**Product**
A bench-top line-scanning slide scanner with a docked autoloader, for pathology. Hospital and research labs order it from our catalogue, install it themselves and leave it running overnight.

**Goals**
- Hold 384 slides to ISO 8037-1 (76 × 26 × 1 mm). Deliver with equipment to carry 40; labs order the rest.
- Find the tissue and read the label without an operator.
- Image the central 20 × 50 mm of each slide at 20x and 40x.
- Follow 0.2 mm of height change along a slide.
- Spend no more than one minute exchanging slides between scans.
- Allow refilling while a scan goes on.

**Limits**
- Fits a 750 mm deep bench with its leads; at most 1,350 mm wide and 800 mm high when closed.
- At most 125 kg in all, in units of at most 75 kg.
- One 230 V outlet, IEC 60320 C14 inlet, 320 W.

**Safety and handling**
- A slide that jams while being pushed in or drawn out meets no more than 15 N.
- A power cut drops nothing, and slides can be recovered without power.
- Designed to IEC 61010-1; opening a cover stops whatever can be reached.

**Environment**
- Heated lab, with centrifuges on neighbouring benches.
- Mounting medium may still be wet: what touches the slides must stand xylene and alcohol.
- Smooth outside, wiped down daily.

**Business**
- 200 a year.
- A premium product: image quality comes before cost, but tooling must make sense at this volume.
- We are an instrument maker with assembly benches and a small machine shop. Regular suppliers cover electronics, optics, foundry and forge work, plastics, sheet metal, extrusions, gears, printed parts and finishing.

## Design

Two things pull against each other here: a warehouse for 384 slides and a microscope that must hold focus to a micrometre. At 20x I want an objective of NA 0.75, whose depth of field is about λ/NA² = 0.55/0.56 = 1 µm. The loads are small. All the glass weighs 384 × 5 g = 1.9 kg, and I allow 0.15 kg for whatever is carried at once. Stiffness, heat and positioning decide the design, not strength.

**Storing 384 slides under 800 mm**

Handling slides singly means 384 exchanges and a gripper on glass. I put four in a holder of 125 × 90 × 6 mm, so there are 96 exchanges and the machine touches only the holder. Slots at 12 mm pitch leave 6 mm between holders, enough for a 2 mm blade with pins standing 2 mm above it.

One stack of 96 slots would be 1,152 mm high. Eight magazines in one ring would sweep a radius of 238 mm and widen the set to about 1,332 mm, nearly the whole allowance. Two decks of four magazines, twelve slots each, sweep 174 mm. That is the carousel.

The loader can't stand behind the scanner (525 + 478 mm) or on it (515 + 530 mm), so it stands to the left. At an estimated 65 and 40 kg, a single cabinet would break the 75 kg limit. I make two, joined by a 6 mm steel dock plate with two 8 mm pins.

A 42 mm stepper turns the carousel through two belts, 20:50 and 20:80, together 10:1. Direct drive would move a holder 3.6 mm for each full step at 115 mm radius; now it is 0.36 mm. The holder's funnels catch the fork's pins within 1.5 mm. Fully loaded I reckon with 0.3 kg m²; reaching 30°/s in 0.25 s takes 0.6 N m, against 2 N m rated. The steel spindle runs in two 6004 bearings.

**A fork that reaches both ways**

The fork travels 160 mm left to a slot and 158 mm right to the stage. A single carriage would need a fixed rail of some 355 mm, whose end would stand in the carousel's sweep. I use two stages: a 196 mm bar moves half the stroke, and a belt on it doubles that for the arm. When centred, it clears both neighbours.

The 0.18 N m motor pulls at a radius of 6.4 mm, so it gives 28 N at the bar and 14 N at the fork. At its nominal torque it stays under 15 N. The stainless blade sags less than 0.2 mm under 0.15 kg, even with half of that at its tip.

The lift has 340 mm of travel on a size 15 rail. A Tr10x4 screw gives 80 mm/s at 1,200 rpm. Carriage and holder weigh about 12 N, which turns the screw back with only 12 × 4/2π = 8 N mm. The screw's friction and the motor's detent hold that, so I fit no brake.

**Stage and light in the same place**

The slides move and the optics stand still. The step axis travels 228 mm, enough to bring all four slides under the lens, under the overview camera and to the hand-over. The scan axis has 90 mm for a 76 mm slide. A screw's wobble would print into every strip, so both axes have ironless linear motors and optical scales. The two tables weigh about 5 kg; 1 m/s² takes 5 N plus guide friction, against 30 N rated.

The condenser has to come within 12 mm of the glass. It passes up through both tables, so they are forks: its 36 mm barrel stands in a 42 mm slot in the lower one. The same slots let a backlight on the base show the tissue to the overview camera. A ring light serves the labels.

The holder stands on three balls, drawn down by four magnets. Its twelve slide pads are milled in one plane after moulding.

**One micrometre of focus**

A stepper with a 0.5 mm lead screw gives 10 mm of coarse travel. Its lead angle of about 2° locks itself. A piezo positioner then moves only its ring and the objective, 170 g, through 0.3 mm.

For 40x, a turret would hang a second 150 g objective on the piezo. I slide a 2x telescope into the beam above instead. The price is that 40x keeps NA 0.75: finer sampling, but no finer optical resolution.

The base and the bridge over the stage are A356 sand castings, ribbed and then milled. Welded frames would need stress relief and as much milling. Four isolators carry the base. The 192 mm bridge grows about 4 µm per kelvin, so the power supply goes into its own box on top of the loader, away from the microscope. My loads add up to about 200 W; the supply gives 320 W.

**Making 200 a year**

- The curved, wipeable covers are moulded in HIPS, with ABS for door and hatch, and painted. Folded sheet would need welded and ground corners. The mouldings need draft, 4.4 mm walls and loose pieces behind the fronts.
- Holders are moulded in PPS-GF40, which stands xylene; magazines in ABS.
- Frames are laser-cut plate and sawn bar, drilled in jigs. Stage parts are milled 6061, anodised black against stray light.
- Bridge, optics deck, lift column, hubs and the fork's cross bar each sit on two dowels, one in a reamed hole and the other in a slot, so scatter in their distance does no harm.
- Guides, motors, belts, cameras, lenses and piezo are bought.

**Leads, assembly, service**

Four leads reach the stage by a rolling loop and three reach the fork by a hanging loop, each clamped at both ends. The microscope is built complete, then set on its isolators. The loader is set on the dock pin and screwed down before its shell goes over it. The hood lifts off once its rear screws are out and one connector is parted inside the hatch.

Opening the hatch drops two relays in series and stops every drive. Opening the loader's door cuts only the loader's supply. The hatch weighs 3.3 N m on hinges that hold 4 N m, so it stays where it is left.

**Against the brief**

- 384 slides: met, 2 × 4 × 12 × 4. Ten holders carry the first 40.
- Tissue and labels found unattended: provided for, to be tested.
- 20 × 50 mm imaged: met by a 22 × 68 mm light window. Near its long edges the holder shades part of the condenser's cone; evenness is to be tested, and if it falls short, the window's edges and the ribs beside them must be cut back from below.
- 20x and 40x: met, with the NA limit above.
- 0.2 mm of height: met in travel, 0.3 mm. Following it isn't shown: there is no focus sensor, so how the height along a slide is found, and the bridge's drift with heat taken out, must be worked out before release.
- Exchange within a minute: met on paper, but thinly. One after another, 8 fork strokes, 2 stage runs, 2 half turns and 608 mm of lift take 12.8 + 8.8 + 12 + 7.6 = 41 s; raising the lens fully and back adds 10 s, and ramps, hand-over steps and centring the scan axis about 10 s more. That makes 61 s, so the carousel waits at the scanned holder's slot during the scan, going back there after a refill, and the lift moves during the one half turn that is left. With both slots at the very bottom, 2 × 185 mm of lift still come on top: 12.8 + 8.8 + 6 + 4.6 + 20 = 52 s. To be timed, with settling.
- Refilling during a scan: provided for, as the door stops only the loader, but open until the shutter named below is in.
- Size: met, about 1,204 mm wide, 610 mm deep with leads and 700 mm high.
- Mass: 109 kg with ten holders, at most 122 kg with all 96 at 0.15 kg each; the heaviest unit 65 kg. Open: the estimate leaves only 3 kg, and the shutter named below comes on top, so the set must be weighed with it.
- Mains: met; 200 W of loads draw about 230 W at the C14 inlet.
- Installed by the lab and left running overnight: not shown. The loader is docked before its shell and door go on, so these steps must be written up and tried with lab staff, and a night's run made with all 96 holders.
- 15 N on a jammed slide: the fork's steady push is 14 N at nominal torque, but motors scatter by more than the 6% left, so its current must be limited and the push measured; the knock as the moving fork stops is to be tested. The lift can press with 150 N at its peak. So the controller runs it only with the fork centred, apart from the hand-over steps, and for those it cuts the current to what just lifts carriage and holder. The slot sensor looks before the fork goes in, and the lift's encoder shows a stall. What a jammed slide then meets from the lift is to be tested.
- Power cut: the lift holds, the door is only caught with 10 N, and a pull knob at the back frees the hatch. Met on paper; the lift's hold is to be tested.
- Solvents: met where slides are touched; the glue behind the springs is to be tested. Drips would attack the ABS magazines, so these must change to a plastic that stands xylene, such as the holders' PPS, before their mould is cut.
- Wipeable outside: met on fronts, sides and tops, apart from the seams round door, hatch, buttons and the supply box's front. That box's top is closed, since a wet cloth would drip through vents there onto the mains inlet's 230 V terminals. Air comes in through the floor and leaves by 20 slots in the back, beside the terminals and not over them. The sheet alone carries the heat: the supply loses 230 − 200 = 30 W, and 0.2 m² at about 5 W/m²K from the air inside to the room pass that with 30 K. In a room at 30 °C the air inside reaches 60 °C, so I order a supply that still gives 200 W there. To be measured.
- Opening a cover stops what can be reached: met at the hatch, where the drives stop. The fans run on with their blades only 6 mm inside their frames, so each has a grille on its inner side too. Missed at the loader's door. An arm can reach through the transfer window, about 300 × 170 mm, to the stage, which goes on moving. It needs a shutter that closes for refilling before the door unlocks, and the stage must stop if the door is ever open without it; its room between fork and stage has still to be checked. The shutter is still missing from the model that follows, which can't be released without it.
- IEC 61010-1 and bench vibration: to be tested. There is no emergency stop; the risk assessment has to settle whether one must be added.
- Cost: not costed. The large cover moulds weigh heavily on 200 sets. Before they are ordered, their cost per set must be compared with that of polyurethane covers from cheaper reaction moulds.

Two more weak spots are mine. At its lowest the lens clears the holder's ribs by only 0.15 mm, so its stop goes in last, when the bridge stands over the levelled nest, and is set there. And the camera and data sockets on the motion board stand side by side, so their plugs are keyed apart: neither enters the other's socket.

design.py (build123d, millimetres) builds the pieces and their assembly, and ends with product, the parts list, where each made piece names the folder of its shop programs. Its other words: bodies: what moves as one, the first standing still; joins: how the copies of a body hold; joints: a tree, each at 0 in the pose drawn; stops: copies that meet at the end of a range; couples: gears, screws, belts and cables; followers: pushed along until they touch; cables: drawn only; order: each copy with the way it comes from, and how far; show: about six seconds of the product at work; yearly: how many are made in a year; spec: the ratings, loads, sizes and flows of such a product; drives: what moves each axis; tools: tool points with their payload. Part 1 of 6:

FILE: design.py
"""Line-scanning slide scanner with its docked 384-slide autoloader and its supply box.

x = 0 is the gap between the cabinets, y = 0 the crease of their fronts, z = 0 the bench.
"""

import functools
import math
from collections import namedtuple

from build123d import *


PX, NX, PY, NY, PZ, NZ = (1, 0, 0), (-1, 0, 0), (0, 1, 0), (0, -1, 0), (0, 0, 1), (0, 0, -1)


def tan(degrees):
    return math.tan(math.radians(degrees))


def mid(span):
    return (span[0] + span[1]) / 2


def size(span):
    return span[1] - span[0]


def both(half, centre=0):
    return (centre - half, centre + half)


def polar(radius, degrees, centre=(0, 0)):
    return (centre[0] + radius * math.cos(math.radians(degrees)), centre[1] + radius * math.sin(math.radians(degrees)))


def grid(pitch_x, pitch_y, *centres):
    """The four corners of a rectangle of holes, round each centre."""
    return [(x, y) for cx, cy in centres or [(0, 0)] for x in both(pitch_x / 2, cx) for y in both(pitch_y / 2, cy)]


def circle_of(count, diameter, start=0, centre=(0, 0)):
    return [polar(diameter / 2, start + 360 * k / count, centre) for k in range(count)]


def on_z(points, z, origin=(0, 0)):
    return [(origin[0] + x, origin[1] + y, z) for x, y in points]


def on_y(points, y, origin=(0, 0)):
    return [(origin[0] + x, y, origin[1] + z) for x, z in points]


def on_x(points, x, origin=(0, 0)):
    return [(x, origin[0] + y, origin[1] + z) for y, z in points]


# ================================================================ sizes
# ---------------------------------------------------------------- standards
PITCH = {2.5: 0.45, 3: 0.5, 4: 0.7, 5: 0.8, 6: 1, 8: 1.25}  # ISO metric coarse
CLEAR = {2.5: 2.9, 3: 3.4, 4: 4.5, 5: 5.5, 6: 6.6, 8: 9}  # ISO 273 medium
HEAD = {2.5: 4.5, 3: 5.5, 4: 7, 5: 8.5, 6: 10, 8: 13}  # ISO 4762
KEY = {2.5: 2, 3: 2.5, 4: 3, 5: 4, 6: 5, 8: 6}
LEAD_IN, PRESS = 0.5, 0.02  # chamfer on seats and spigots; what a pressed pin or ring is larger than its hole
SLIDE = (26, 76, 1)  # ISO 8037-1 microscope slide
Guide = namedtuple("Guide", "rail_w rail_h sink block_l block_w height gap holes tap")
GUIDE_9 = Guide(9, 6.5, 3.5, 29, 20, 10, 2, (10, 15), 3)  # miniature profile rail, size 9
GUIDE_15 = Guide(15, 10, 4.5, 42, 32, 16, 4, (20, 25), 4)  # miniature profile rail, size 15
Rail = namedtuple("Rail", "guide length holes")
Stepper = namedtuple("Stepper", "face length pilot pitch screw tap shaft")
NEMA_17, NEMA_14, NEMA_11 = Stepper(42, 60, 22, 31, 3, 4.5, 24), Stepper(35, 28, 22, 26, 3, 3.5, 24), Stepper(28, 32, 22, 23, 2.5, 4, 66)
SHAFT_D = 5
Bearing = namedtuple("Bearing", "bore outside width ring")
B_6004, B_608 = Bearing(20, 42, 12, 27), Bearing(8, 22, 7, 12.5)
Pulley = namedtuple("Pulley", "teeth pitch bore face hub_l hub_d")
GT2_20, GT2_50 = Pulley(20, 2, 5, 7, 7, 16), Pulley(50, 2, 8, 7, 7, 20)
GT3_20, GT3_80 = Pulley(20, 3, 8, 10, 8, 20), Pulley(80, 3, 25, 10, 8, 40)
BELT = {2: (6, 1.4), 3: (9, 2.4)}  # width and thickness, by pitch
TAKE_UP = 3  # the travel in the slots that tension a belt
IDLER_D, IDLER_L, IDLER_MID = 10, 13.5, 8
BUFFER_D, BUFFER_H, BUFFER_STUD = 10, 12, 6
SENSOR, SENSOR_GAP, SENSOR_SEAT = (23, 8, 7.4), 1.5, 4.2
FAN, FAN_DEPTH, FAN_PITCH, GUARD_T, GRILLE_T = 80, 25, 71.5, 6, 2
SUPPLY_D, LINK_D, DATA_D = 16, 14, 12  # keyed push-pull panel sockets, M16x1, M14x1 and M12x1: no plug fits another's socket
SOCKET_FLANGE, SOCKET_L, SOCKET_FLAT, PLUG_L = 2, 16, 0.75, 45
LEAD_CLAMP, LEAD_CLAMP_PITCH, LEAD_PITCH = (10, 32, 7), 24, 4.5  # screw-down clamp for four leads side by side
UNIT_TAP = 5.5  # depth of the tapped holes in other bought units
NUTS = {3: (5.5, 2.4), 4: (7, 3.2), 8: (13, 6.8)}  # ISO 4032: across flats, height
THIN_NUTS = {5: (8, 2.5), 8: (13, 4), 12: (18, 6), 14: (21, 7), 16: (24, 8)}  # ISO 4035
WASHER = {2.5: (2.7, 6, 0.5), 3: (3.2, 7, 0.5), 4: (4.3, 9, 0.8), "3 wide": (3.2, 9, 0.8)}  # ISO 7089, and ISO 7093 for the wide one: bore, outside, thickness
CLINCH = {3: (4.2, 6.3, 1.5), 4: (5.4, 7.9, 2)}  # shank, body and height of self-clinching nuts
STANDOFF_D, SERRATED = 4.2, (4.3, 8, 0.6)  # self-clinching standoff M3; serrated washer DIN 6798 A4.3
DOWEL_STAND = 3  # how far the dowels stand out that a rail or block is pushed against
DOWEL_TRAVEL, DOWEL_PLAY = 2, 0.04  # the slot for the second dowel of a pair points at the first: its room along and across

# ---------------------------------------------------------------- covers
WALL, DRAFT, EDGE_R, SEAM = 4.4, 0.6, 14, 1
CREASE_Z, FRONT_LEAN = 270, 24  # above the crease the fronts and flanks lean in
Cabinet = namedtuple("Cabinet", "xs back top leans floor plinth_top")
SCANNER = Cabinet((1, 605), 525, 515, (5, 33), 27, 162)
LOADER = Cabinet((-595, -4.5), 478, 530, (34, 13), 29, 236)
SCOOP_Z, SCOOP_DEPTH, CREASE_R = (165, 263), 10, 18  # the hollow band across both fronts
SCOOP_TIP = (350, 248)  # x and z where it has faded out on the scanner
HOOD_HEM = ((-10, 34), (306, 106), (615, 151))  # lower edge of the hood, x and z
SHELL_HEM = ((6, 28), (240, 132), (490, 222))  # lower edge of the loader's flanks, y and z
HATCH_RIGHT, HATCH_BACK = 258, 412
GROOVE_W, GROOVE_FLOOR, GROOVE_DEPTH, GROOVE_FADE = 22, 4.4, 6, 100
WINDOW_Y, WINDOW_Z, WINDOW_R = (34, 346), (280, 450), 12  # transfer window
BAY_X, BAY_FRONT, BAY_R, BAY_SPLAY, BAY_DEPTH = (-462, -38), -24, 10, 2, 66
DOOR_X, DOOR_SILL, DOOR_R = (-432, -59), 52, 14
TONGUE_Y = (-10, 119)  # the door's round tongue in the top
GRIP_X, GRIP_Z, GRIP_DEPTH = (-362, -90), (174, 266), 14
BUTTON_X, BUTTON_Z, BUTTON_D = (343, 365), 256, 16
LENS_X, LENS_Z, LENS_D = (382, 393, 404), 258, 5
PLINTH_Z, PLINTH_WALL, PLINTH_GAP, PLINTH_LAP = 15, 4, 0.6, 14
CHASSIS_Z = PLINTH_Z + PLINTH_WALL
REAR_LIP, LIFTER_TOP, BAY_RELIEF = 50, 470, 0.6
BOSS_D, BOSS_PILOT, BOSS_H = 8, 2.8, 8  # for 3.5 mm thread-forming screws
SOCKET_WALL, SOCKET_H = 2.5, 12  # where the covers sit on the posts
FAR = 900  # reach of a cutter that passes right through

# ---------------------------------------------------------------- door and hatch
DOOR_AXIS, DOOR_SWING = (BAY_X[1] - BAY_R, BAY_FRONT + BAY_R), 105
KNUCKLE_Z, KNUCKLE_H, KNUCKLE_CORE_R, KNUCKLE_BACK, KNUCKLE_FILLET = (114, 422), 60, 5.5, -5, 3.3
LEAF_X, LEAF_T, LEAF_SCREW = (-36, -20), 5, (-29, 18)  # from the axis; the screws' x and half pitch
LEAF_Y = WALL + BOSS_H - BAY_R
HINGE_PIN_D, HINGE_PIN_L, HINGE_STOP, HINGE_EAR, HINGE_NOSE = 4, 80, (-7.5, 5.5), 9.5, 3.6
HINGE_BRACKET_X, HINGE_REBATE, HINGE_SPINE, HINGE_SCREW_DZ = (-14, HINGE_NOSE), 3.1, 12, 14
CATCH_AT, CATCH, STRIKE_D, STRIKE_T = (-400, 72), (40, 20, 26), 25, 3  # x and z of the catch, whose coil locks the door
CATCH_ANGLE, CATCH_PITCH = (40, 55, 4), 28
HATCH_AXIS, HATCH_SWING, GOOSENECK_R, GOOSENECK_T = (460, 504), 70, 54, 5  # y and z of the concealed hinges
HATCH_HINGE_X, BOSS_PITCH = (95, 205), 22
HINGE_BOSS_Y, FITTING_T = ((350, 390), (502,)), 5  # on the hatch and on the hood
RIB_T, RIB_H, RIB_ASIDE, RIB_BACK, RIB_BAYS = 2.8, 20, 20, 404, (50, 190, 330)  # under the hatch's top: beside each hinge, and crossed in two bays
CONNECTOR_X, HATCH_SWITCH_X, LATCH_X = 110, 170, 220  # fittings inside the hatch's front edge
FITTING_Z, FITTING_H, FITTING_DEPTH = (278, 262), 12, 12  # on the hatch and on the hood
LATCH_H, TONGUE_W, EJECTOR_D, EJECTOR_IN, EJECTOR_STROKE = 36, 4, 5, 6, 12
SLOT_FLARE, OVERRIDE, OVERRIDE_Z = 2, (5, 8), 240  # the lead-in for the tongue, and the nipple for the release cable
RELEASE_X, RELEASE_THREAD, RELEASE_BUSH, RELEASE_STEM, RELEASE_KNOB, RELEASE_STROKE = 290, 8, 13, (4, 19), (12, 10), 10  # the knob at the back that frees the hatch without power
BOSS_Z = SCANNER.top - WALL - BOSS_H
PANEL_BOSS_X, PANEL_BOSS_Y, TACT_H, TACT_TRAVEL = (324, 420), 14.4, 5, 0.3  # the front board and its switches
BUTTON_STEPS = [(BUTTON_D, 5.8), (BUTTON_D + 3, 1.5), (6, 3.3)]  # diameter and length, from the face inward
LENS_STEPS = [(LENS_D, 5.1), (LENS_D + 2, 1.5), (4, 5)]
BUTTON_Y, LENS_Y = -1.2, -0.6

# ---------------------------------------------------------------- frames
POST, PANEL_T, COVER_SPACER, COVER_SCREW_DROP = 15, 1.5, 20, 36
PANEL_SCREW_Z = (260, 370)


def lip_y(cabinet):
    """The inside of a cover's rear lip."""
    return cabinet.back - WALL - (cabinet.top - COVER_SCREW_DROP - CREASE_Z) * tan(DRAFT)


def panel_y(cabinet):
    return lip_y(cabinet) - COVER_SPACER


def rear_posts(cabinet, xs):
    return [(x, panel_y(cabinet) - PANEL_T - POST / 2) for x in xs]


HINGE_POST = (DOOR_AXIS[0] + HINGE_NOSE - HINGE_REBATE + POST / 2, 50)
SHOE, SHOE_PITCH, SHOE_PLAY = (30, 54, 10), 39, 0.3  # keeps the hinge post from twisting
REAR_POSTS = {SCANNER: rear_posts(SCANNER, (45, 540)), LOADER: rear_posts(LOADER, (-490, -55))}
POSTS = {SCANNER: [*REAR_POSTS[SCANNER], (540, 55)], LOADER: [*REAR_POSTS[LOADER], (-525, 55), HINGE_POST]}
HINGE_RAIL, HINGE_RAIL_SCREW_Z = (10, 50), 457  # takes the torque of the hatch's hinges to the rear posts
HINGE_RAIL_Y, HINGE_RAIL_TOP = REAR_POSTS[SCANNER][0][1] - (POST + HINGE_RAIL[0]) / 2, BOSS_Z - FITTING_T
FEET = {SCANNER: grid(394, 448, (257, 246)), LOADER: grid(470, 360, (-325, 225))}
FOOT_D, FOOT_H, FOOT_STUD, FOOT_PAD, FOOT_BUSH_D = 32, 9, 30, (2.5, 3), 14  # the pad's rim and cone
PLINTH_SCREWS = {SCANNER: grid(460, 250, (303, 260)), LOADER: grid(460, 190, (-330, 215))}
PLINTH_SCREW_HOLE = 5  # wide for M4, as the mouldings' shrinkage scatters
DOCK, DOCK_Y, DOCK_BUSH_D = (120, 150, 6), 150, 12
DOCK_SCREWS, DOCK_PINS, DOCK_PIN_D = grid(84, 110), [(-42, 0), (42, 0)], 8
FAN_AT = {SCANNER: (470, 330), LOADER: (-150, 400)}
SOCKETS = {"link": (SCANNER, LINK_D, (120, 200)), "supply": (SCANNER, SUPPLY_D, (330, 200)), "data": (SCANNER, DATA_D, (380, 200)), "loader link": (LOADER, LINK_D, (-240, 270))}
VENTS, VENT_SLOT, VENT_PITCH = {SCANNER: (200, 400), LOADER: (-400, 400)}, (70, 4), 9

# ---------------------------------------------------------------- holders and magazines
HOLDER, HOLDER_R, SLIDE_PITCH = (125, 90, 6), 1.5, 29
HOLDER_EAR, HOLDER_NOSE = ((53.5, 57.5), 48.5), 30  # x and half width of the ears, which enter no slot; half width of the bevelled end
SLIDE_SEAT, HOLDER_ROOF, HOLDER_RIM, HOLDER_WINDOW = 4.6, 3, 2.2, (22, (-35, 33))
SLIDE_X, SPRING_X = [(k - 1.5) * SLIDE_PITCH for k in range(4)], both(SLIDE_PITCH)
PAD_W, PAD_H, PAD_X, PAD_Y = 4, 0.3, 8.5, ((-38.2, -35), (33, 35))  # a slide lies on three milled pads: two beside its lip, one at its far end
SLIDE_PLAY, DATUM_LIP, DATUM_LEAN = 0.4, (6, 0.6), 8  # the lip that a slide's end is pressed against leans over it
SPRING_T, SPRING_Z, SPRING_R, SPRING_ROOT, SPRING_TIP, SPRING_ANGLES, SPRING_FREE = 0.4, (2.6, 5.8), 1.6, 6, (2.5, 1), (6, 30), 6
SPRING_GROOVE, SPRING_PAD_X, SPRING_PAD_W = ((50, 57.6), (35, 39.5, 43.2)), 4, 2
HOOK_L, HOOK_Y, HOOK_H, HOOK_FLANK = 2.5, (42, 44.5), 0.7, 60  # they drop behind the ends of the ledges
SEAT_Y, SEAT_X, MAGNET_X = 41.5, 48, 6
SEATS = [*[(x, -SEAT_Y) for x in both(SEAT_X)], (0, SEAT_Y)]  # three vees on three balls
SEAT_MAGNETS = [(x, y) for half, y in ((SEAT_X - MAGNET_X, -SEAT_Y), (MAGNET_X, SEAT_Y)) for x in both(half)]  # right beside the balls, so that their pull doesn't bend the holder
VEE_L, VEE_DEPTH, VEE_ANGLE, SEAT_BALL, SEAT_GAP = 5, 1.5, 100, 4, 0.5
HOLDER_MAGNET, NEST_MAGNET, GLUE_GAP = (4, 1), (4, 3), 0.1
FORK_PIN_X, FORK_PIN_D, PIN_PLAY, PIN_FUNNEL, PIN_BOSS_D = 59, 2.5, 0.4, 1.3, 7
MAGAZINE_L, MAGAZINE_H, MAGAZINE_WALL, MAGAZINE_R = 118, 160, 2.2, 49.5
SLOTS, SLOT_PITCH, FIRST_SLOT, LEDGE_W, LEDGE_T, LEDGE_END, SLOT_PLAY = 12, 12, 10, 4.3, 1.4, 5.7, 0.3
PEG_AT, PEG_D, PEG_PLAY, PEG_H, PEG_MAGNET, DECK_MAGNET = (20, 26), 9.7, 0.5, 2, (6, 2), (10, 3)
TOE_L, TOE_W, TOE_PLAY, TOE_FLARE = 14, 30, (0.3, 0.7), 0.4  # the pocket under the mouth hooks over a tongue of the deck; its play each side, and under plate that may be 8% thick
LINE_Y, NEST_Z = 235, 310  # the path of a holder, and its underside on the stage

# ---------------------------------------------------------------- carousel
CAROUSEL, SLOT_R, LOADING_STOP = (-385, LINE_Y), 115, 20  # turned so far past a quarter, a magazine points through the doorway
DECK_Z, DECK_T, DECK_ARM, DECK_TONGUE, DECK_FILLET = (114, 286), 6, (152, 45), 165, (12, 1)
Housing = namedtuple("Housing", "bearing body flange spacer lip lip_bore screw")
MAIN, COUNTER = Housing(B_6004, 54, 80, 16, 4, 37, 5), Housing(B_608, 32, 68, 12, 3, 17, 4)
MAIN_BOLTS, COUNTER_SLOTS, COUNTER_TRAVEL = circle_of(4, 67, 45), grid(28, 44), (-5.5, 1.5)  # the countershaft slides in to let its belt over the flanges, and out to tension it
FLANGE_T = 8
SPINDLE_D, SPINDLE_Z, LOCKNUT, DIMPLE = 25, (20, 316), (32, 6), (4.2, 1.5)
COUNTERSHAFT_Z, COLLAR_D = (22, 98), 11
HUB_STEPS, HUB_BOLTS, HUB_DOWELS, HUB_DOWEL_D, CROSS_PIN_D, CROSS_PIN_Z = [(70, 6), (40, 16)], circle_of(4, 56, 45), circle_of(2, 56, 90), 4, 5, 14
COUNTER_WAY = 115
COUNTER_AT = polar(132, COUNTER_WAY, CAROUSEL)  # a 420 mm belt of 3 mm pitch
CAROUSEL_MOTOR = polar(104.5, 158, COUNTER_AT)  # a 280 mm belt of 2 mm pitch
PULLEY_Z, CAROUSEL_MOTOR_Z = (62, 98), 84
BRACKET_W, BRACKET_T, BRACKET_Y, BRACKET_SCREWS = 50, 3, (-24, 30, 54), [(-15, 45), (15, 45)]
HOME_POST, SENSOR_POST_L, SENSOR_POST_HOLE = (CAROUSEL[0] - 140, LINE_Y), 78, 70
HOME_FLAG = (HOME_POST[0] - CAROUSEL[0], (POST + SENSOR[2]) / 2)  # a steel screw head under the lower deck
TRAY_AT, TRAY, TRAY_T, TRAY_SCREWS = (-150, 185), (170, 220, 12), 1, [(-60, 0), (60, 0)]

# ---------------------------------------------------------------- lift and fork
FORK_X, FORK_Z = -110, NEST_Z + 5  # sizes below count from the middle of the blade's top
FORK_RANGE, LIFT_RANGE = (-162, 164), (-215, 125)
FORK_REACH = (CAROUSEL[0] + SLOT_R - FORK_X, 158)  # to a slot, and to the hand-over, which lies 6 short of its own stop and of the step axis's
BLADE_X, BLADE_W, BLADE_T = (-62, 82), 36, 2
CROSS_X, CROSS_Z, CROSS_T, CROSS_END, CROSS_HEEL, CROSS_R = (66, 82), (-17, -2), 5, 10, 44, 6.5
BLADE_SCREWS, CROSS_SCREWS, CROSS_DOWELS = [(74, -11), (74, 11)], [(56, -10), (70, -10)], [(78, -10), (48, -10)]
CROSS_DOWEL_D, CROSS_DOWEL_DEPTH = 3, 6
ARM_Y, ARM_X, ARM_TOP = (67, 72), (-22, 10), 19
BAR_X, BAR_L, BAR_Y, BAR_Z = -6, 196, (82, 90), (-10, 6)
FORK_RAIL = Rail(GUIDE_9, 195, (-75, -35, 45, 85))
BAR_IDLER_X, BED_WHEEL_X = 92, (-94, 92)
VANE, VANE_TAB, VANE_GAP, FORK_STOP_D = (BAR_L, 8, 2), (10, 12.5), 2.2, 4  # the tab's width and reach
CLAMP, CLAMP_JAW, CLAMP_PITCH = (24, 4, 7), (8, 1.5, 2.5), 15  # length, half width, height; jaw length, thickness, bridge
CLAMP_TOOTH = (0.9, 0.6)
BED_Y, BED_X, BED_Z, BED_HEAD_X, BED_TOP, BED_SHOULDER = (100, 105), (-120, 91), (-45, 30), (-80, 52), 58, 40
SLOT_POST, LOOP_POST, LOOP_POST_SIZE, LOOP_Y, LOOP_Z = (-70, 33), (-113, 22), (12, 60), 145, 290  # the lift's leads hang in a loop from the column to a post on the bed
COLUMN_X, COLUMN_Y, COLUMN_TOP, COLUMN_DOWEL_D = (-70, 0), (121, 161), 511, 5
COLUMN_SCREWS, COLUMN_DOWELS = grid(48, 22, (mid(COLUMN_X), mid(COLUMN_Y))), [(x, mid(COLUMN_Y)) for x in both(24, mid(COLUMN_X))]
LIFT_BLOCK, LIFT_RAIL, LIFT_RAIL_Z = (-30, 38), Rail(GUIDE_15, 390, (-180, -100, -20, 100, 180)), 308
SCREW_AT, SCREW_D, SCREW_LEAD = (30, mid(COLUMN_Y)), 10, 4  # Tr10x4 (P2)
BEARING_BLOCK, BLOCK_SCREW_DY, SCREW_Z = (48, 40, 10), 15, (132, 501)
NUT_BLOCK_X, NUT_BLOCK_BACK, NUT_BLOCK_Z, NUT_BLOCK_SCREWS = (12, 48), 158, (42, 58), [(19, 50), (41, 50)]
LIFT_NUT = (16, 32, 5, 24)  # body, flange, flange thickness, screw pitch
LIFT_MOTOR_Z, LIFT_ANGLE, LIFT_ANGLE_SCREWS = 80, (54, 36, 4), [(-13, 26), (13, 26)]
COUPLING_D, COUPLING_Z, COUPLING_SCREWS = 20, (92, 117), [(SHAFT_D / 2, 5), (B_608.bore / 2, 20)]  # radius and height of its set screws' tips

# ---------------------------------------------------------------- stage
OPTIC, STAGE = (210, LINE_Y), (195, LINE_Y)
STEP_RANGE, SCAN_RANGE = (FORK_X + FORK_REACH[1] - STAGE[0] - 6, 75), both(45)  # the read head signals each limit 3 before the buffer
BASE_X, BASE_HALF, BASE_Z, BASE_DECK, CAST_DRAFT, CAST_R = (-198, 270), 207, (191, 238), 14, 2, 5
BASE_POCKETS = [(xs, ys) for xs in ((-180, -70), (-58, 58), (70, 160), (172, 252)) for ys in ((-150, -75), (-63, 63), (75, 150))]
BASE_POCKETS += [(xs, ys) for xs in ((-138, -70), (-58, 58), (124, 214)) for ys in ((-195, -162), (162, 195))]
PILLARS, PILLAR_D, ISOLATOR_H = grid(405, 350, (37.5, 0)), 30, 20
STEP_RAIL, STEP_RAIL_X, STEP_RAIL_Y = Rail(GUIDE_15, 460, (-220, -100, -20, 60, 180)), 34, (-120, 85)
STEP_BLOCKS = [(x, y) for y in STEP_RAIL_Y for x in (-5, 172)]
COIL_L, COIL_PITCH, TRACK_Y, TRACK_H, TRACK_SCREW_Y = 60, 40, (-43, -6), 14, -38.5
Track = namedtuple("Track", "length holes")
STEP_COIL, STEP_TRACK = (60, -52), Track(290, (-130, -45, 45, 130))
STEP_MID = STAGE[0] - OPTIC[0] + STEP_COIL[0] + mid(STEP_RANGE)
READ_HEAD, HEAD_PITCH, SCALE_W, SCALE_T = (36, 14, 14), 24, 8, 1
STEP_HEAD, SCAN_HEAD = (60, 50), (201, 0)
STOP_BLOCK, STOP_PITCH, STOP_SINK, STRIKER_AT, STEP_BUFFER = (20, 22, 15), 12, 4.5, (60, -149), (15, 15, 8)  # the buffer's diameter, length and height
LOCK_AT, LOCK_PARKED = (40, -104), (-100, -180)  # the transport pin goes through both tables; its shoulder seats on the base, and its head stays clear of them
LOCK_PIN, LOCK_HEAD, LOCK_THREAD, LOCK_HOLE = (8, 60), (13, 5.5), (6, 11), 8.2  # ISO 7379 shoulder screw
LOOP_CLAMP, LOOP_ANGLE, LOOP_ANGLE_L, LOOP_ANGLE_X, LOOP_ANGLE_PITCH, SCAN_CLAMP = (5, 141), (40, 40, 4), 20, 55, 12, (276, 99)
STEP_TABLE_X, STEP_TABLE_Y, STEP_TABLE_T, LIGHT_SLOT, TABLE_SINK = (-31, 300), (-162, 118), 10, (192, 21), 3.5
SCAN_RAIL, SHORT_RAIL, SHORT_RAIL_AT = Rail(GUIDE_15, 230, (-100, -20, 20, 100)), Rail(GUIDE_15, 140, (-60, 60)), (-15, -92)
SCAN_BLOCKS = [(228, -45), (228, 45), SHORT_RAIL_AT]
SCAN_COIL, SCAN_TRACK = (253, 0), Track(160, (-60, 0, 60))
SCAN_TABLE_X, SCAN_TABLE_Y, SCAN_TABLE_T, SCAN_WINDOW, SCAN_ARM_X = (-31, 260), (-114, 90), 8, (LIGHT_SLOT[0], 68), 95  # the window leaves room for the condenser
STEP_TABLE_Z = BASE_Z[1] + GUIDE_15.height
SCAN_TABLE_Z = STEP_TABLE_Z + STEP_TABLE_T + GUIDE_15.height
NEST_X, NEST_HALF, NEST_T, NEST_FLOOR, NEST_WINDOW, NEST_PLAY, NEST_SINK = (-57, 116), 54, 8, 5, (86, 38), 1.2, 5.2
NEST_POSTS, NEST_POST_L, NEST_EAR = [SHORT_RAIL_AT, (105, -78), (105, 78)], 12, 10  # screwed up or down to level the nest, then locked

# ---------------------------------------------------------------- optics, from the optical axis
LAMP_BORE, LAMP_BOLTS, LAMP_FLOAT = 46, circle_of(3, 54, 90), 1  # lamp and condenser are centred as one, by so much each way
CONDENSER_THREAD, CONDENSER_PITCH, CONDENSER_SPIGOT, CONDENSER_ENGAGED, LOCK_RING = 32, 0.75, 24, 16, (40, 4)  # M32x0.75 focuses it by 3 each way, and a ring locks it
LAMP_STEPS, LAMP_BORES = [(LAMP_BORE - 2 * LAMP_FLOAT, 60), (64, 8)], [(34, 50), (CONDENSER_THREAD, 18)]  # from the bottom up
CONDENSER_D, CONDENSER_BORE, CONDENSER_NOSE, CONDENSER_DISTANCE = 36, 23, 5, 12  # it reaches up through both tables
CENTRING_RING, CENTRING_BOLTS, CENTRING_SCREWS = (82, 68, 10), circle_of(3, 75, 60), (120, 240)  # its two screws lie open when the first slide is under the lens
PLUNGER, PLUNGER_PIN = (5, 18), (2.4, 1.2)  # it pushes the mount against them; its pin stands at half its stroke
SINK_D, SINK_H, SINK_SPIGOT, SINK_GROOVE, SINK_GROOVES = 50, 32, 10, (3, 8), 4
LED_D, LED_PITCH, LED_WIRE = 22, 16, (0, 12.5)
LAMP_Z = BASE_Z[1] - LAMP_STEPS[0][1]
BRIDGE_X, BRIDGE_T, BRIDGE_SPAN, BRIDGE_H, BRIDGE_CLEAR, BRIDGE_WEB = 66, 50, (168, 200), 192, 97, 16
BRIDGE_SHOULDER, BRIDGE_POCKETS, BRIDGE_POCKET_Y = 55, [(-150, -62), (-50, 50), (62, 150)], (113, 170)
BRIDGE_FEET, BRIDGE_DOWELS = grid(26, 368, (BRIDGE_X + BRIDGE_T / 2, 0)), [(BRIDGE_X + BRIDGE_T / 2, y) for y in both(mid(BRIDGE_SPAN))]
BRIDGE_DOWEL_D, BRIDGE_DOWEL_DEPTH = 5, 9
OPTICS_Z = BASE_Z[1] + BRIDGE_H
OPTICS_X, OPTICS_Y, OPTICS_T, BEAM_D = (-138, 205), (-62, 82), 10, 22
OPTICS_SCREWS, OPTICS_DOWELS = grid(26, 90, (BRIDGE_X + BRIDGE_T / 2, 0)), [(BRIDGE_X + BRIDGE_T / 2, y) for y in both(45)]
PARFOCAL, OBJECTIVE_D, OBJECTIVE_THREAD = 45, 28, 25  # M25x0.75
SHOULDER_Z = NEST_Z + SLIDE_SEAT + SLIDE[2] + PARFOCAL
FOCUS_RANGE, PIEZO_RANGE, FOCUS_LEAD = (-0.3, 9.7), both(0.15), 0.5  # with both at their lowest, the lens clears the holder's ribs by 0.15
FOCUS_Z, FOCUS_RAIL = 376, Rail(GUIDE_15, 90, (-40, 40))
FOCUS_T, FOCUS_Y, FOCUS_H, FOCUS_LUG, FOCUS_SCREW = 8, (-50, 22), (-26, 24), (24, 24, 8), (36, -38)
FOCUS_X = BRIDGE_X - GUIDE_15.height - FOCUS_T
FOCUS_STOP, FOCUS_STOP_Y, FOCUS_STOP_THROW, TOMMY_HOLE = [(14, BRIDGE_X - FOCUS_X)], -30, 1, (2.8, 2.5)
PIEZO, PIEZO_PITCH, PIEZO_RING = (23, 40, 40), 30, (34, 11)
SMALL_NUT = (8, 19, 4, 13)  # body, flange, flange thickness, screw pitch
CHANGER_RANGE, CHANGER_LEAD, CHANGER_RAIL, CHANGER_RAIL_Y = (0, 40), 2, Rail(GUIDE_9, 90, (-40, 0, 40)), 32
CHANGER_HALF, CHANGER_BACK, CHANGER_T, CHANGER_LUG, CHANGER_SCREW = 17, 70, 5.5, (8, 22, 18), (59, -22)
CHANGER_THREAD, CHANGER_MOTOR_X, CHANGER_ANGLE, CHANGER_ANGLE_PITCH = 24, -70, (24, 40, 3), 18  # M24x1
TELESCOPE_L = 35
CUBE, CUBE_PITCH = 44, 36
TUBE_STEPS, TUBE_BORES = [(29.95, 8), (36, 173), (29.95, 9)], [(26, 16), (24, 174)]  # for a 200 mm tube lens
CAMERA, CAMERA_PITCH, CAMERA_BRACKET, CAMERA_FEET = (45, 56, 56), (46, 24), (10, 58, 46), 30
CAMERA_X = CUBE / 2 + TUBE_STEPS[1][1]
OVERVIEW_X, OVERVIEW, OVERVIEW_PITCH, RING_LIGHT, RING_PITCH = -105, 29, 22, (56, 30, 12), 44
BACKLIGHT, BACKLIGHT_FACE, BACKLIGHT_PITCH, BACKLIGHT_LEAD = (80, 70, 8), (56, 60), 70, (-160, 11)  # it shines up through the tables' slots; x and diameter of the hole for its lead

# ---------------------------------------------------------------- electrics
Board = namedtuple("Board", "length width")
MOTION_BOARD, STEPPER_BOARD, LAMP_BOARD, FRONT_BOARD = Board(180, 120), Board(140, 90), Board(80, 56), Board(108, 32)
BOARD_T, BOARD_INSET, BOARD_SPACER, MIDDLE_POSTS = 1.6, 5, 10, {MOTION_BOARD: (-23, 42)}
BOARDS = [(SCANNER, MOTION_BOARD, (160, 300)), (SCANNER, STEPPER_BOARD, (345, 300)), (SCANNER, LAMP_BOARD, (345, 395)), (LOADER, STEPPER_BOARD, (-320, 385))]  # on the scanner's rear panel, above the base; on the loader's floor
PORT_INSET = 8
PORTS = {  # the sockets along a board's back and front edges; the plugs for camera and data are keyed apart
    MOTION_BOARD: (["hood", "lamp", "camera", "data", "fan"], ["link", "supply", "stepper", "piezo", "scan", "step"]),
    STEPPER_BOARD: (["motor 1", "motor 2", "motor 3", "fan", "door", "bus"], ["encoder 1", "encoder 2", *[f"sensor {k}" for k in range(1, 6)]]),
    LAMP_BOARD: (["bus"], ["lamp", "backlight", "ring"]),
    FRONT_BOARD: ([], ["panel"]),
}
AMPLIFIER, AMPLIFIER_PITCH, AMPLIFIERS = (100, 60, 30), 112, [(555, y) for y in (260, 390, 130)]  # step, scan, piezo: beside the base, in reach from above

# ---------------------------------------------------------------- supply box
BOX, BOX_AT, BOX_TURN = (225, 250, 158), (-408, 143), -8.5
BOX_T, BOX_R, BOX_LIP = 1, 1.5, 22
BOX_FOOT_D, BOX_FOOT_H, BOX_FOOT_WEB = 20, 12, 5
BOX_FEET = grid(BOX[0] - 32, 190, (BOX[0] / 2, 130))
BOX_VENT, BOX_VENT_PITCH, BACK_VENT_AT, BACK_VENTS = (30, 2.4), 4, (42, 95), 20  # in the back, beside the mains terminals: the top is closed to a wet cloth
FLOOR_VENT_X, FLOOR_VENTS, BOX_BOND = 42, 33, (BOX_FEET[0][0], BOX[1] / 2)  # air inlet, and the screw that earths the cover
ROCKER_AT, ROCKER_HOLE = (30, 16), (19.2, 12.9)
CORD_GUARD_X, CORD_GUARD_DEPTH, CORD_GUARD_T, CORD_GUARD_Z, CORD_GUARD_HORN = (205, 220), 32, 2, (64, 152), 12  # the upright plate behind the right edge
CORD_GUARD_NECK, CORD_GUARD_SCREWS = (96, 132), [(209, z) for z in (103, 125)]
BACK_LIP, LIP_SCREW_Z, LIP_SCREW_PITCH, TIE_D, STUD_L, STUD_FLANGE = (175, 20), 146, 140, 8, 12, (5.5, 1)  # the cover holds the back wall by a lip, and the front wall by a tie bar
SUPPLY, SUPPLY_AT, SUPPLY_PITCH = (115, 215, 30), (120, 125), (50, 150)
INLET_AT, INLET_HOLE, INLET_PITCH, GLAND_AT, GLAND_HOLE, EARTH_AT = (180, 75), (28, 32), 38, (120, 70), 12.2, (190, 190)  # IEC 60320 C14


# ================================================================ modelling helpers
CUT = Mode.SUBTRACT
UP = (Align.CENTER, Align.CENTER, Align.MIN)


def facing(point, way, along=None):
    """A place whose z axis points that way."""
    return Plane(origin=point, x_dir=along, z_dir=way).location


def ahead(points, way, distance):
    return [tuple(p + w * distance for p, w in zip(point, way)) for point in points]


def patch(xs, ys, radius=0, mode=Mode.ADD):
    """A rectangle between two spans, in the open sketch."""
    with Locations((mid(xs), mid(ys))):
        if radius:
            RectangleRounded(size(xs), size(ys), radius, mode=mode)
        else:
            Rectangle(size(xs), size(ys), mode=mode)


def discs(points, diameter, mode=CUT):
    """Round holes in the open sketch."""
    with Locations(*points):
        Circle(diameter / 2, mode=mode)


def slots(points, width, travel=TAKE_UP):
    """Slots along x in the open sketch."""
    with Locations(*points):
        SlotCenterToCenter(travel, width, mode=CUT)


def oblong(xs, ys, radius=0):
    with BuildSketch() as outline:
        patch(xs, ys, radius)
    return outline.sketch


def rounded(corners, radius):
    """A polygon with all its corners rounded."""
    with BuildSketch() as outline:
        Polygon(*corners, align=None)
        fillet(outline.vertices(), radius)
    return outline.sketch


def block(xs, ys, zs, mode=Mode.ADD):
    """A box between three spans, in the open part."""
    with Locations((mid(xs), mid(ys), mid(zs))):
        Box(size(xs), size(ys), size(zs), mode=mode)


def rods(points, way, diameter, length, mode=Mode.ADD):
    """Cylinders that start at the points and run that way."""
    with Locations(*[facing(p, way) for p in points]):
        Cylinder(diameter / 2, length, align=UP, mode=mode)


def rod(diameter, zs, mode=Mode.ADD):
    rods([(0, 0, zs[0])], PZ, diameter, size(zs), mode)


def hexagon(across, zs, mode=Mode.ADD):
    with BuildSketch() as outline:
        RegularPolygon(across / 2, 6, major_radius=False)
    extrude(Plane.XY.offset(zs[0]) * outline.sketch, size(zs), mode=mode)


def holes(points, way, diameter, depth):
    rods(points, way, diameter, depth, CUT)


def sunk_holes(points, way, screw, sink, depth):
    """Clearance holes, counterbored for cap screws."""
    holes(points, way, CLEAR[screw], depth)
    holes(points, way, HEAD[screw] + 0.5, sink)


def blind_holes(points, way, diameter, depth):
    """They end in the drill's point."""
    holes(points, way, diameter, depth)
    tapers(ahead(points, way, depth), way, diameter, 0.29 * diameter, 59, CUT)


def dowel_seats(points, way, pin, depth, drilled=blind_holes):
    """A reamed hole for the first dowel, and a slot that holds the second across only."""
    first, second = points
    drilled([first], way, pin + PRESS, depth)
    with BuildSketch() as outline:
        SlotCenterToCenter(DOWEL_TRAVEL, pin + DOWEL_PLAY)
    extrude(Plane(origin=second, x_dir=Vector(second) - Vector(first), z_dir=way) * outline.sketch, depth, mode=CUT)


def blind_taps(points, way, thread, depth):
    """Blind threads, with their tap drill three pitches deeper."""
    holes(points, way, thread, depth)
    holes(points, way, thread - PITCH[thread], depth + 3 * PITCH[thread])


def tapers(points, way, diameter, length, degrees, mode=Mode.ADD):
    """Drafted bosses or cores: they narrow on their way."""
    with Locations(*[facing(p, way) for p in points]):
        Cone(diameter / 2, diameter / 2 - length * tan(degrees), length, align=UP, mode=mode)


def prism(plane, outline, length, degrees):
    """An outline raised from a plane with draft: it narrows on its way, or widens if degrees is negative."""
    with BuildPart() as raised:
        extrude(plane * outline, length, dir=plane.z_dir)
        draft([f for f in raised.faces() if abs(f.normal_at().dot(plane.z_dir)) < 0.5], plane, degrees)
    return raised.part


def contour(steps, bore=False, edge=LEAD_IN):
    """(radius, z) along steps (diameter, length) from z = 0, with a lead-in on each outer corner."""
    out, z, way = [], 0, -1 if bore else 1
    for k, (diameter, length) in enumerate(steps):
        r = diameter / 2
        stands_out = lambda j: not 0 <= j < len(steps) or way * (diameter - steps[j][0]) > 2.5 * edge
        out += [(r - way * edge, z), (r, z + edge)] if stands_out(k - 1) else [(r, z)]
        z += length
        out += [(r, z - edge), (r - way * edge, z)] if stands_out(k + 1) else [(r, z)]
    return out


def turned(steps, bores=(), edge=LEAD_IN):
    """A round body along z, in the open part."""
    outside = contour(steps, edge=edge)
    inside = contour(bores, True, edge) if bores else [(0, 0), (0, outside[-1][1])]
    with BuildSketch() as half:
        Polygon(*outside, *reversed(inside), align=None)
    revolve(Plane.XZ * half.sketch, Axis.Z)


def length_of(steps):
    return sum(length for _, length in steps)


def folded(corners, thickness, radius):
    """The section of a strip whose middle runs through the corners, bent with that inner radius."""
    with BuildSketch() as section:
        with BuildLine() as middle:
            FilletPolyline(*corners, radius=radius + thickness / 2)
        trace(middle.wire(), thickness)
    return section.sketch


# ================================================================ covers
def flank(at, inward, lean, top, inset):
    """Foot, crease and head of a wall that rises with draft and then leans in along a tangent arc."""
    a, rise = math.radians(DRAFT), top - CREASE_Z
    place = lambda run, z: (at + inward * run, z)
    foot = place(inset - (CREASE_Z + inset) * tan(DRAFT), -inset)
    if not lean:
        return [foot, place(inset + (rise - inset) * tan(DRAFT), top - inset)]
    radius = (lean**2 + rise**2) / (2 * (lean * math.cos(a) - rise * math.sin(a)))
    run = radius * math.cos(a) - math.sqrt((radius - inset) ** 2 - (rise - inset + radius * math.sin(a)) ** 2)
    return [foot, place(inset, CREASE_Z), place(run, top - inset)]


def elevation(near, far):
    """The face between two flanks."""
    with BuildSketch() as face:
        with BuildLine():
            for wall in (near, far):
                upright = Line(*wall[:2])
                if wall[2:]:
                    TangentArc(*wall[1:], tangent=upright % 1)
            Line(near[0], far[0])
            Line(near[-1], far[-1])
        make_face()
    return face.sketch


def front_view(cabinet, inset):
    return elevation(flank(cabinet.xs[0], 1, cabinet.leans[0], cabinet.top, inset), flank(cabinet.xs[1], -1, cabinet.leans[1], cabinet.top, inset))


def arc_radius(chord, depth):
    return (chord**2 / 4 + depth**2) / (2 * depth)


def scoop(stations, inset):
    """The cutter of the hollow band, through stations (x, z, depth)."""
    radius = arc_radius(size(SCOOP_Z), SCOOP_DEPTH)
    with BuildPart() as cutter:
        for x, z, depth in stations:
            with BuildSketch(Plane.YZ.offset(x)):
                with Locations((depth - radius, z)):
                    Circle(radius + inset)
        loft(ruled=True)
    return cutter.part


def housing_body(cabinet, inset, band=None):
    """The rounded body of a cabinet; with an inset, the room inside its wall."""
    side = elevation(flank(0, 1, FRONT_LEAN, cabinet.top, inset), flank(cabinet.back, -1, 0, cabinet.top, inset))
    with BuildPart() as body:
        extrude(Plane.YZ * side, FAR, both=True)
        if band:
            add(scoop(band, inset), mode=CUT)
            creases = body.edges().filter_by(lambda e: e.length > FAR and e.center().Y < EDGE_R and SCOOP_Z[0] / 2 < e.center().Z < CREASE_Z - 1)
            fillet(creases, CREASE_R - inset)
        extrude(Plane.XZ * front_view(cabinet, inset), FAR, both=True, mode=Mode.INTERSECT)
        head = body.faces().sort_by(Axis.Z)[-1].edges()
        corners = body.edges().filter_by(lambda e: e.bounding_box().size.Z > 1)
        fillet([*head, *corners], EDGE_R - inset)
    return body.part


def groove(inset):
    """The rounded groove beside the hatch: up the front and over the top. With an inset, the rib behind it."""
    half, floor, lift = GROOVE_W / 2, GROOVE_FLOOR / 2, 0.3
    _, crease, head = flank(0, 1, FRONT_LEAN, SCANNER.top, 0)
    with BuildPart() as cutter:
        with BuildLine(mode=Mode.PRIVATE) as path:
            TangentArc(crease, head, tangent=(tan(DRAFT), 1))
            Line(head, (SCANNER.back + EDGE_R, SCANNER.top))
            fillet(path.vertices().sort_by(Axis.X)[1], EDGE_R)
        with BuildSketch(Plane(origin=(HATCH_RIGHT, *crease), x_dir=PX, z_dir=(0, tan(DRAFT), 1))):
            with BuildLine():
                if inset:
                    rib = [(2 * floor, GROOVE_DEPTH + inset - 1), (half + 1, inset + lift), (half + 1, -1)]
                    Polyline(*rib, *[(-x, y) for x, y in reversed(rib)], close=True)
                else:
                    for way in both(1):
                        RadiusArc((way * half, -lift), (way * floor, GROOVE_DEPTH), way * EDGE_R)
                    Line((-floor, GROOVE_DEPTH), (floor, GROOVE_DEPTH))
                    Polyline((-half, -lift), (-half, -1), (half, -1), (half, -lift))
            make_face()
        sweep(path=Plane.YZ.offset(HATCH_RIGHT) * path.wire())
        with BuildSketch(Plane.YZ):  # it runs out at the crease
            start = CREASE_Z + (2 if inset else 4)
            Polygon((inset - 1, CREASE_Z - 1), (2 * EDGE_R, CREASE_Z - 1), (2 * EDGE_R, CREASE_Z + GROOVE_FADE), (inset - 1, start), align=None)
        extrude(amount=FAR, mode=CUT)
    return cutter.part


@functools.cache
def scanner_body(inset):
    band = [(SCANNER.xs[0] - EDGE_R, mid(SCOOP_Z), SCOOP_DEPTH), (*SCOOP_TIP, -2)]
    with BuildPart() as body:
        add(housing_body(SCANNER, inset))
        add(scoop(band, inset), mode=CUT)
        add(groove(inset), mode=CUT)
    return body.part


def bay_plan(inset):
    left, right, front, splay = BAY_X[0] + inset, BAY_X[1] - inset, BAY_FRONT + inset, BAY_DEPTH * tan(BAY_SPLAY)
    return [(left, front), (right, front), (right + splay, front + BAY_DEPTH), (left - splay, front + BAY_DEPTH)]


def bay(inset):
    """The frame round the loader's door."""
    with BuildPart() as body:
        with BuildSketch(Plane.XY.offset(1 - inset)):
            Polygon(*bay_plan(inset), align=None)
        extrude(amount=LOADER.top - 1)
        fillet(body.edges().filter_by(lambda e: e.center().Z > EDGE_R and e.center().Y < BAY_FRONT + inset + BAY_DEPTH - 1), BAY_R - inset)
    return body.part


@functools.cache
def loader_body(inset):
    with BuildPart() as body:
        add(housing_body(LOADER, inset, [(x, mid(SCOOP_Z), SCOOP_DEPTH) for x in both(FAR + 1)]))
        add(bay(inset))
    return body.part


def below_hem(plane, hem, rise=0):
    """All that lies under an arched lower edge."""
    first, middle, last = [(run, z + rise) for run, z in hem]
    with BuildPart() as cutter:
        with BuildSketch(plane):
            with BuildLine():
                ThreePointArc(first, middle, last)
                Polyline(last, (FAR, last[1]), (FAR, -FAR), (-FAR, -FAR), (-FAR, first[1]), first)
            make_face()
        extrude(amount=FAR, both=True)
    return cutter.part


def under_cover(cabinet):
    """What lies under a cover's hem, and its open back"""
    with BuildSketch() as opening:
        add(front_view(cabinet, WALL - 1))
        patch(both(FAR), (cabinet.top - REAR_LIP, FAR), mode=CUT)
    with BuildPart() as cutter:
        add(below_hem(Plane.XZ, HOOD_HEM) if cabinet is SCANNER else below_hem(Plane.YZ, SHELL_HEM))
        extrude(Plane.XZ.offset(EDGE_R + WALL - cabinet.back) * opening.sketch, FAR, dir=PY)
    return cutter.part


def hatch_zone(grow):
    """What the hatch takes of the scanner's body."""
    plan = oblong((-FAR / 4, HATCH_RIGHT + grow - GROOVE_FLOOR / 3), (-FAR / 4, HATCH_BACK + grow))
    return prism(Plane.XY.offset(CREASE_Z - grow), plan, SCANNER.top, -DRAFT)


def post_sockets(cabinet):
    mouth = Plane.XY.offset(cabinet.top - WALL - SOCKET_H)
    with BuildPart() as rings:
        for x, y in POSTS[cabinet]:
            for half, radius, lean, mode in ((POST / 2 + 0.5 + SOCKET_WALL, SOCKET_WALL, -1, Mode.ADD), (POST / 2 + 0.4, 0, 1, CUT)):
                add(prism(mouth, oblong(both(half, x), both(half, y), radius), SOCKET_H + 1, lean), mode=mode)
    return rings.part


def screw_bosses(points, way, length):
    """Bosses, still without their pilots, from their faces at the points into the wall that way."""
    with BuildPart() as bosses:
        tapers(points, way, BOSS_D, length + 1, -1)
    return bosses.part


def pilots(points, way):
    with BuildPart() as pins:
        tapers(points, way, BOSS_PILOT + 0.1, BOSS_H + 1, DRAFT)
    return pins.part


def roof_bosses(side):
    """Under the hatch (0) and under the hood (1), for the hinges."""
    return [(x, y, BOSS_Z) for at in HATCH_HINGE_X for y in HINGE_BOSS_Y[side] for x in both(BOSS_PITCH / 2, at)]

def edge_bosses(side):
    """Above (0) and below (1) the hatch's front edge: for the switch, the latch and the hood's connector."""
    return [(x, PANEL_BOSS_Y, FITTING_Z[side]) for at in (HATCH_SWITCH_X, LATCH_X, CONNECTOR_X)[: 2 + side] for x in both(BOSS_PITCH / 2, at)]


def cover_screws(cabinet):
    return [(x, lip_y(cabinet) + WALL, cabinet.top - COVER_SCREW_DROP) for x, _ in REAR_POSTS[cabinet]]


PANEL_BOSSES = [(x, PANEL_BOSS_Y, BUTTON_Z) for x in PANEL_BOSS_X]


@functools.cache
def hood_skin():
    """The hood's outside, less the hatch and the holes in its front."""
    with BuildPart() as skin:
        add(scanner_body(0))
        add(hatch_zone(SEAM / 2), mode=CUT)
        tapers([(x, -1, BUTTON_Z) for x in BUTTON_X], PY, BUTTON_D + 0.7, WALL + 2, 1, CUT)
        tapers([(x, -1, LENS_Z) for x in LENS_X], PY, LENS_D + 0.3, WALL + 2, 1, CUT)
    return skin.part


@functools.cache
def hood_room():
    with BuildPart() as room:
        add(scanner_body(WALL))
        add(post_sockets(SCANNER), mode=CUT)
        for points, way, length in ((roof_bosses(1), PZ, BOSS_H), (PANEL_BOSSES + edge_bosses(1), NY, PANEL_BOSS_Y - WALL)):
            add(screw_bosses(points, way, length), mode=CUT)
            add(pilots(points, way))
    return room.part


def make_hood():
    with BuildPart() as hood:
        add(hood_skin())
        add(hood_room(), mode=CUT)
        add(under_cover(SCANNER), mode=CUT)
        holes(ahead(cover_screws(SCANNER), PY, 1), NY, CLEAR[4], WALL + 2)
    return hood.part


def under_hatch():
    """All that lies beyond the hatch's edges, with the transfer window in its left flank."""
    front, flare = WINDOW_Y[0] + EDGE_R, size(WINDOW_Z) * tan(1)
    with BuildPart() as cutter:
        block(both(FAR), both(FAR), both(FAR))
        add(hatch_zone(-SEAM / 2), mode=CUT)
        with BuildSketch(Plane.YZ.offset(3 * EDGE_R)) as notch:
            Polygon((front - flare, CREASE_Z - 1), (WINDOW_Y[1] + flare, CREASE_Z - 1), (WINDOW_Y[1], WINDOW_Z[1]), (front, WINDOW_Z[1]), align=None)
            fillet(notch.vertices().group_by(Axis.Y)[-1], WINDOW_R)
        extrude(amount=-FAR)
    return cutter.part


def rib(start, end, height):
    """It hangs from the scanner's top, between two points of the plan."""
    root = Plane(origin=(*start, SCANNER.top - WALL + 1), x_dir=Vector(*end) - Vector(*start), z_dir=NZ)
    return prism(root, oblong((0, math.dist(start, end)), both(RIB_T / 2)), height + 1, DRAFT)


def hatch_ribs():
    """Four run from the hinges to the front wall, and the crossed ones keep the top from twisting; low ones tie the hinges' bosses in"""
    xs = [x for hinge in HATCH_HINGE_X for x in both(RIB_ASIDE, hinge)]
    with BuildPart() as ribs:
        for x in xs:
            add(rib((x, FRONT_LEAN - WALL), (x, RIB_BACK), RIB_H))
        for near, far in zip(RIB_BAYS, RIB_BAYS[1:]):
            add(rib((xs[0], near), (xs[-1], far), RIB_H - 1))
            add(rib((xs[0], far), (xs[-1], near), RIB_H - 1))
        add(rib((xs[0], RIB_BAYS[-1]), (xs[-1], RIB_BAYS[-1]), RIB_H - 1))
        for y in HINGE_BOSS_Y[0]:
            add(rib((xs[0], y), (xs[-1], y), BOSS_H - 0.5))
    return ribs.part


@functools.cache
def hatch_room():
    with BuildPart() as room:
        add(scanner_body(WALL))
        add(hatch_ribs(), mode=CUT)
        for points, way, length in ((roof_bosses(0), PZ, BOSS_H), (edge_bosses(0), NY, PANEL_BOSS_Y - WALL)):
            add(screw_bosses(points, way, length), mode=CUT)
            add(pilots(points, way))
    return room.part


def make_hatch():
    with BuildPart() as hatch:
        add(scanner_body(0))
        add(hatch_room(), mode=CUT)
        add(under_hatch(), mode=CUT)
    return hatch.part


def door_zone(grow):
    """What the door takes of the loader's body: its front, and the tongue in the top."""
    left, right, root = DOOR_X[0] - grow, DOOR_X[1] + grow, TONGUE_Y[0] - 1
    with BuildSketch() as tongue:
        with BuildLine():
            ThreePointArc((left + 1, root), (mid(DOOR_X), TONGUE_Y[1] + grow), (right - WALL, root))
            Line((left + 1, root), (right - WALL, root))
        make_face()
    with BuildPart() as zone:
        add(prism(Plane.XZ.offset(-TONGUE_Y[0]), oblong((left, right), (DOOR_SILL - grow, FAR), DOOR_R + grow), 4 * EDGE_R, -DRAFT))
        add(prism(Plane.XY.offset(LOADER.top - 2 * WALL), tongue.sketch, 4 * WALL, -1))
    return zone.part


@functools.cache
def shell_skin():
    """The loader shell's outside, less the door, the hinge notches and the transfer window."""
    with BuildPart() as skin:
        add(loader_body(0))
        add(door_zone(SEAM / 2), mode=CUT)
        for z in KNUCKLE_Z:
            notch = oblong((DOOR_X[1] - EDGE_R, BAY_X[1] + WALL), (z - SEAM / 2, z + KNUCKLE_H + SEAM / 2))
            add(prism(Plane.XZ.offset(-KNUCKLE_BACK), notch, 4 * EDGE_R, -DRAFT), mode=CUT)
        add(prism(Plane.YZ.offset(LOADER.xs[1] - EDGE_R - WALL), oblong(WINDOW_Y, WINDOW_Z, WINDOW_R), 4 * EDGE_R, -1), mode=CUT)
    return skin.part


@functools.cache
def loader_room():
    """The bay is thinned from inside, so that its head can have draft there."""
    plan, head = rounded(bay_plan(WALL - BAY_RELIEF), BAY_R - WALL + BAY_RELIEF), Plane.XY.offset(LIFTER_TOP)
    with BuildPart() as room:
        add(loader_body(WALL))
        extrude(head * plan, LIFTER_TOP, dir=NZ)
        add(prism(head, plan, LOADER.top - BAY_R - LIFTER_TOP, DRAFT))
    return room.part


@functools.cache
def shell_room():
    with BuildPart() as room:
        add(loader_room())
        add(post_sockets(LOADER), mode=CUT)
    return room.part


def make_loader_shell():
    with BuildPart() as shell:
        add(shell_skin())
        add(shell_room(), mode=CUT)
        add(under_cover(LOADER), mode=CUT)
        holes(ahead(cover_screws(LOADER), PY, 1), NY, CLEAR[4], WALL + 2)
    return shell.part


DOOR_BOSS_Y = BAY_FRONT + WALL + BOSS_H
LEAF_BOSSES = [(DOOR_AXIS[0] + LEAF_SCREW[0], DOOR_BOSS_Y, z) for at in KNUCKLE_Z for z in both(LEAF_SCREW[1], at + KNUCKLE_H / 2)]
STRIKE_BOSS = [(CATCH_AT[0], DOOR_BOSS_Y, CATCH_AT[1])]


def door_slab(inset):
    """The door's front and top before they are trimmed; with an inset, what lies behind them."""
    front, back, radius = BAY_FRONT + inset, TONGUE_Y[1] + EDGE_R + inset, arc_radius(size(GRIP_Z), GRIP_DEPTH)
    top = lambda y: LOADER.top - inset + (y - mid(TONGUE_Y)) * tan(DRAFT) * (1 if inset else 0.9)
    with BuildPart() as slab:
        with BuildSketch(Plane.YZ.offset(BAY_X[0] - inset)) as side:
            Polygon((front, -inset), (back, -inset), (back, top(back)), (front, top(front)), align=None)
            fillet(side.vertices().sort_by(Axis.Y)[-2], BAY_R - inset)
        extrude(amount=size(BAY_X) + 2 * inset)
        with BuildSketch(Plane.YZ.offset(mid(GRIP_X))):  # the grip: a hollow strap, open at both ends for the fingers
            with Locations((BAY_FRONT + GRIP_DEPTH - radius, mid(GRIP_Z))):
                Circle(radius + inset)
        extrude(amount=size(GRIP_X) / 2 - (0.4 if inset else 0), both=True, mode=CUT)
        if inset:
            add(screw_bosses(LEAF_BOSSES + STRIKE_BOSS, NY, BOSS_H), mode=CUT)
            add(pilots(LEAF_BOSSES + STRIKE_BOSS, NY))
    return slab.part


def door_outline():
    """The door's edges; the right one is eased to swing round the corner of the bay."""
    swing_r = math.hypot(DOOR_X[1] + SEAM - DOOR_AXIS[0], BAY_R) + 0.7
    with BuildPart() as outline:
        add(door_zone(-SEAM / 2))
        block(both(size(GRIP_X) / 2 + WALL, mid(GRIP_X)), (TONGUE_Y[0] - 1, 0), GRIP_Z)
        with BuildSketch():
            discs([DOOR_AXIS], 2 * swing_r, Mode.ADD)
            patch(both(swing_r, DOOR_AXIS[0]), (DOOR_AXIS[1], 0))
        extrude(amount=FAR, mode=CUT)
        with BuildSketch(Plane.XY.offset(DOOR_SILL + DOOR_R), mode=Mode.PRIVATE) as bevel:
            Polygon((DOOR_X[1], BAY_FRONT), (DOOR_X[1], BAY_FRONT + 2 * WALL), (DOOR_X[1] - 2 * WALL + 1, BAY_FRONT + 2 * WALL), align=None)
        revolve(bevel.sketch, Axis((DOOR_X[1] - DOOR_R, 0, DOOR_SILL + DOOR_R), PY), 90, mode=CUT)
    return outline.part


def make_door():
    with BuildPart() as door:
        add(door_slab(0))
        add(door_slab(WALL), mode=CUT)
        add(door_outline(), mode=Mode.INTERSECT)
    return door.part


def plinth_plan(cabinet, inset):
    """The plinth's outline at its foot; at its rim it just clears the cover."""
    near = WALL + PLINTH_GAP + inset + (2 * cabinet.plinth_top - CREASE_Z - PLINTH_Z) * tan(DRAFT)
    with BuildSketch() as plan:
        patch((cabinet.xs[0] + near, cabinet.xs[1] - near), (near, cabinet.back - near), EDGE_R - WALL + 1 - inset)
        if cabinet is LOADER:
            near = WALL + 2 * PLINTH_GAP + inset
            patch((BAY_X[0] + near, BAY_X[1] - near), (BAY_FRONT + near, BAY_DEPTH), BAY_R - inset)
    return plan.sketch


def plinth_body(cabinet, inset):
    return prism(Plane.XY.offset(PLINTH_Z + inset), plinth_plan(cabinet, inset), cabinet.plinth_top - PLINTH_Z, -DRAFT)


def docked(cabinet, points):
    """Those of the dock plate's holes that lie under this cabinet."""
    return [(x, DOCK_Y + y) for x, y in points if (x > 0) == (cabinet is SCANNER)]


PILLAR_AT = [(OPTIC[0] + x, OPTIC[1] + y) for x, y in PILLARS]
COLUMN_AT = [(FORK_X + x, LINE_Y + y) for x, y in COLUMN_SCREWS]
COLUMN_DOWELS_AT = [(FORK_X + x, LINE_Y + y) for x, y in COLUMN_DOWELS]


def plinth_holes(cabinet):
    """Cored holes in a plinth's floor: for its own screws, and round all that passes it"""
    heads = [*POSTS[cabinet], *(PILLAR_AT if cabinet is SCANNER else [*COLUMN_AT, HOME_POST])]
    with BuildPart() as pins:
        for points, diameter in ((PLINTH_SCREWS[cabinet], PLINTH_SCREW_HOLE), (docked(cabinet, DOCK_SCREWS), DOCK_BUSH_D), (FEET[cabinet], FOOT_BUSH_D), (docked(cabinet, DOCK_PINS), CLEAR[8]), (heads, HEAD[8] + 2)):
            tapers(on_z(points, PLINTH_Z - 1), PZ, diameter + 0.3, PLINTH_WALL + 2, 1)
    return pins.part


def plinth(cabinet):
    with BuildPart() as tub:
        add(plinth_body(cabinet, 0))
        add(plinth_body(cabinet, PLINTH_WALL), mode=CUT)
        add(plinth_holes(cabinet), mode=CUT)
        if cabinet is LOADER:
            add(below_hem(Plane.YZ, SHELL_HEM, PLINTH_LAP), mode=Mode.INTERSECT)
    return tub.part


def make_scanner_plinth():
    return plinth(SCANNER)


def make_loader_plinth():
    return plinth(LOADER)
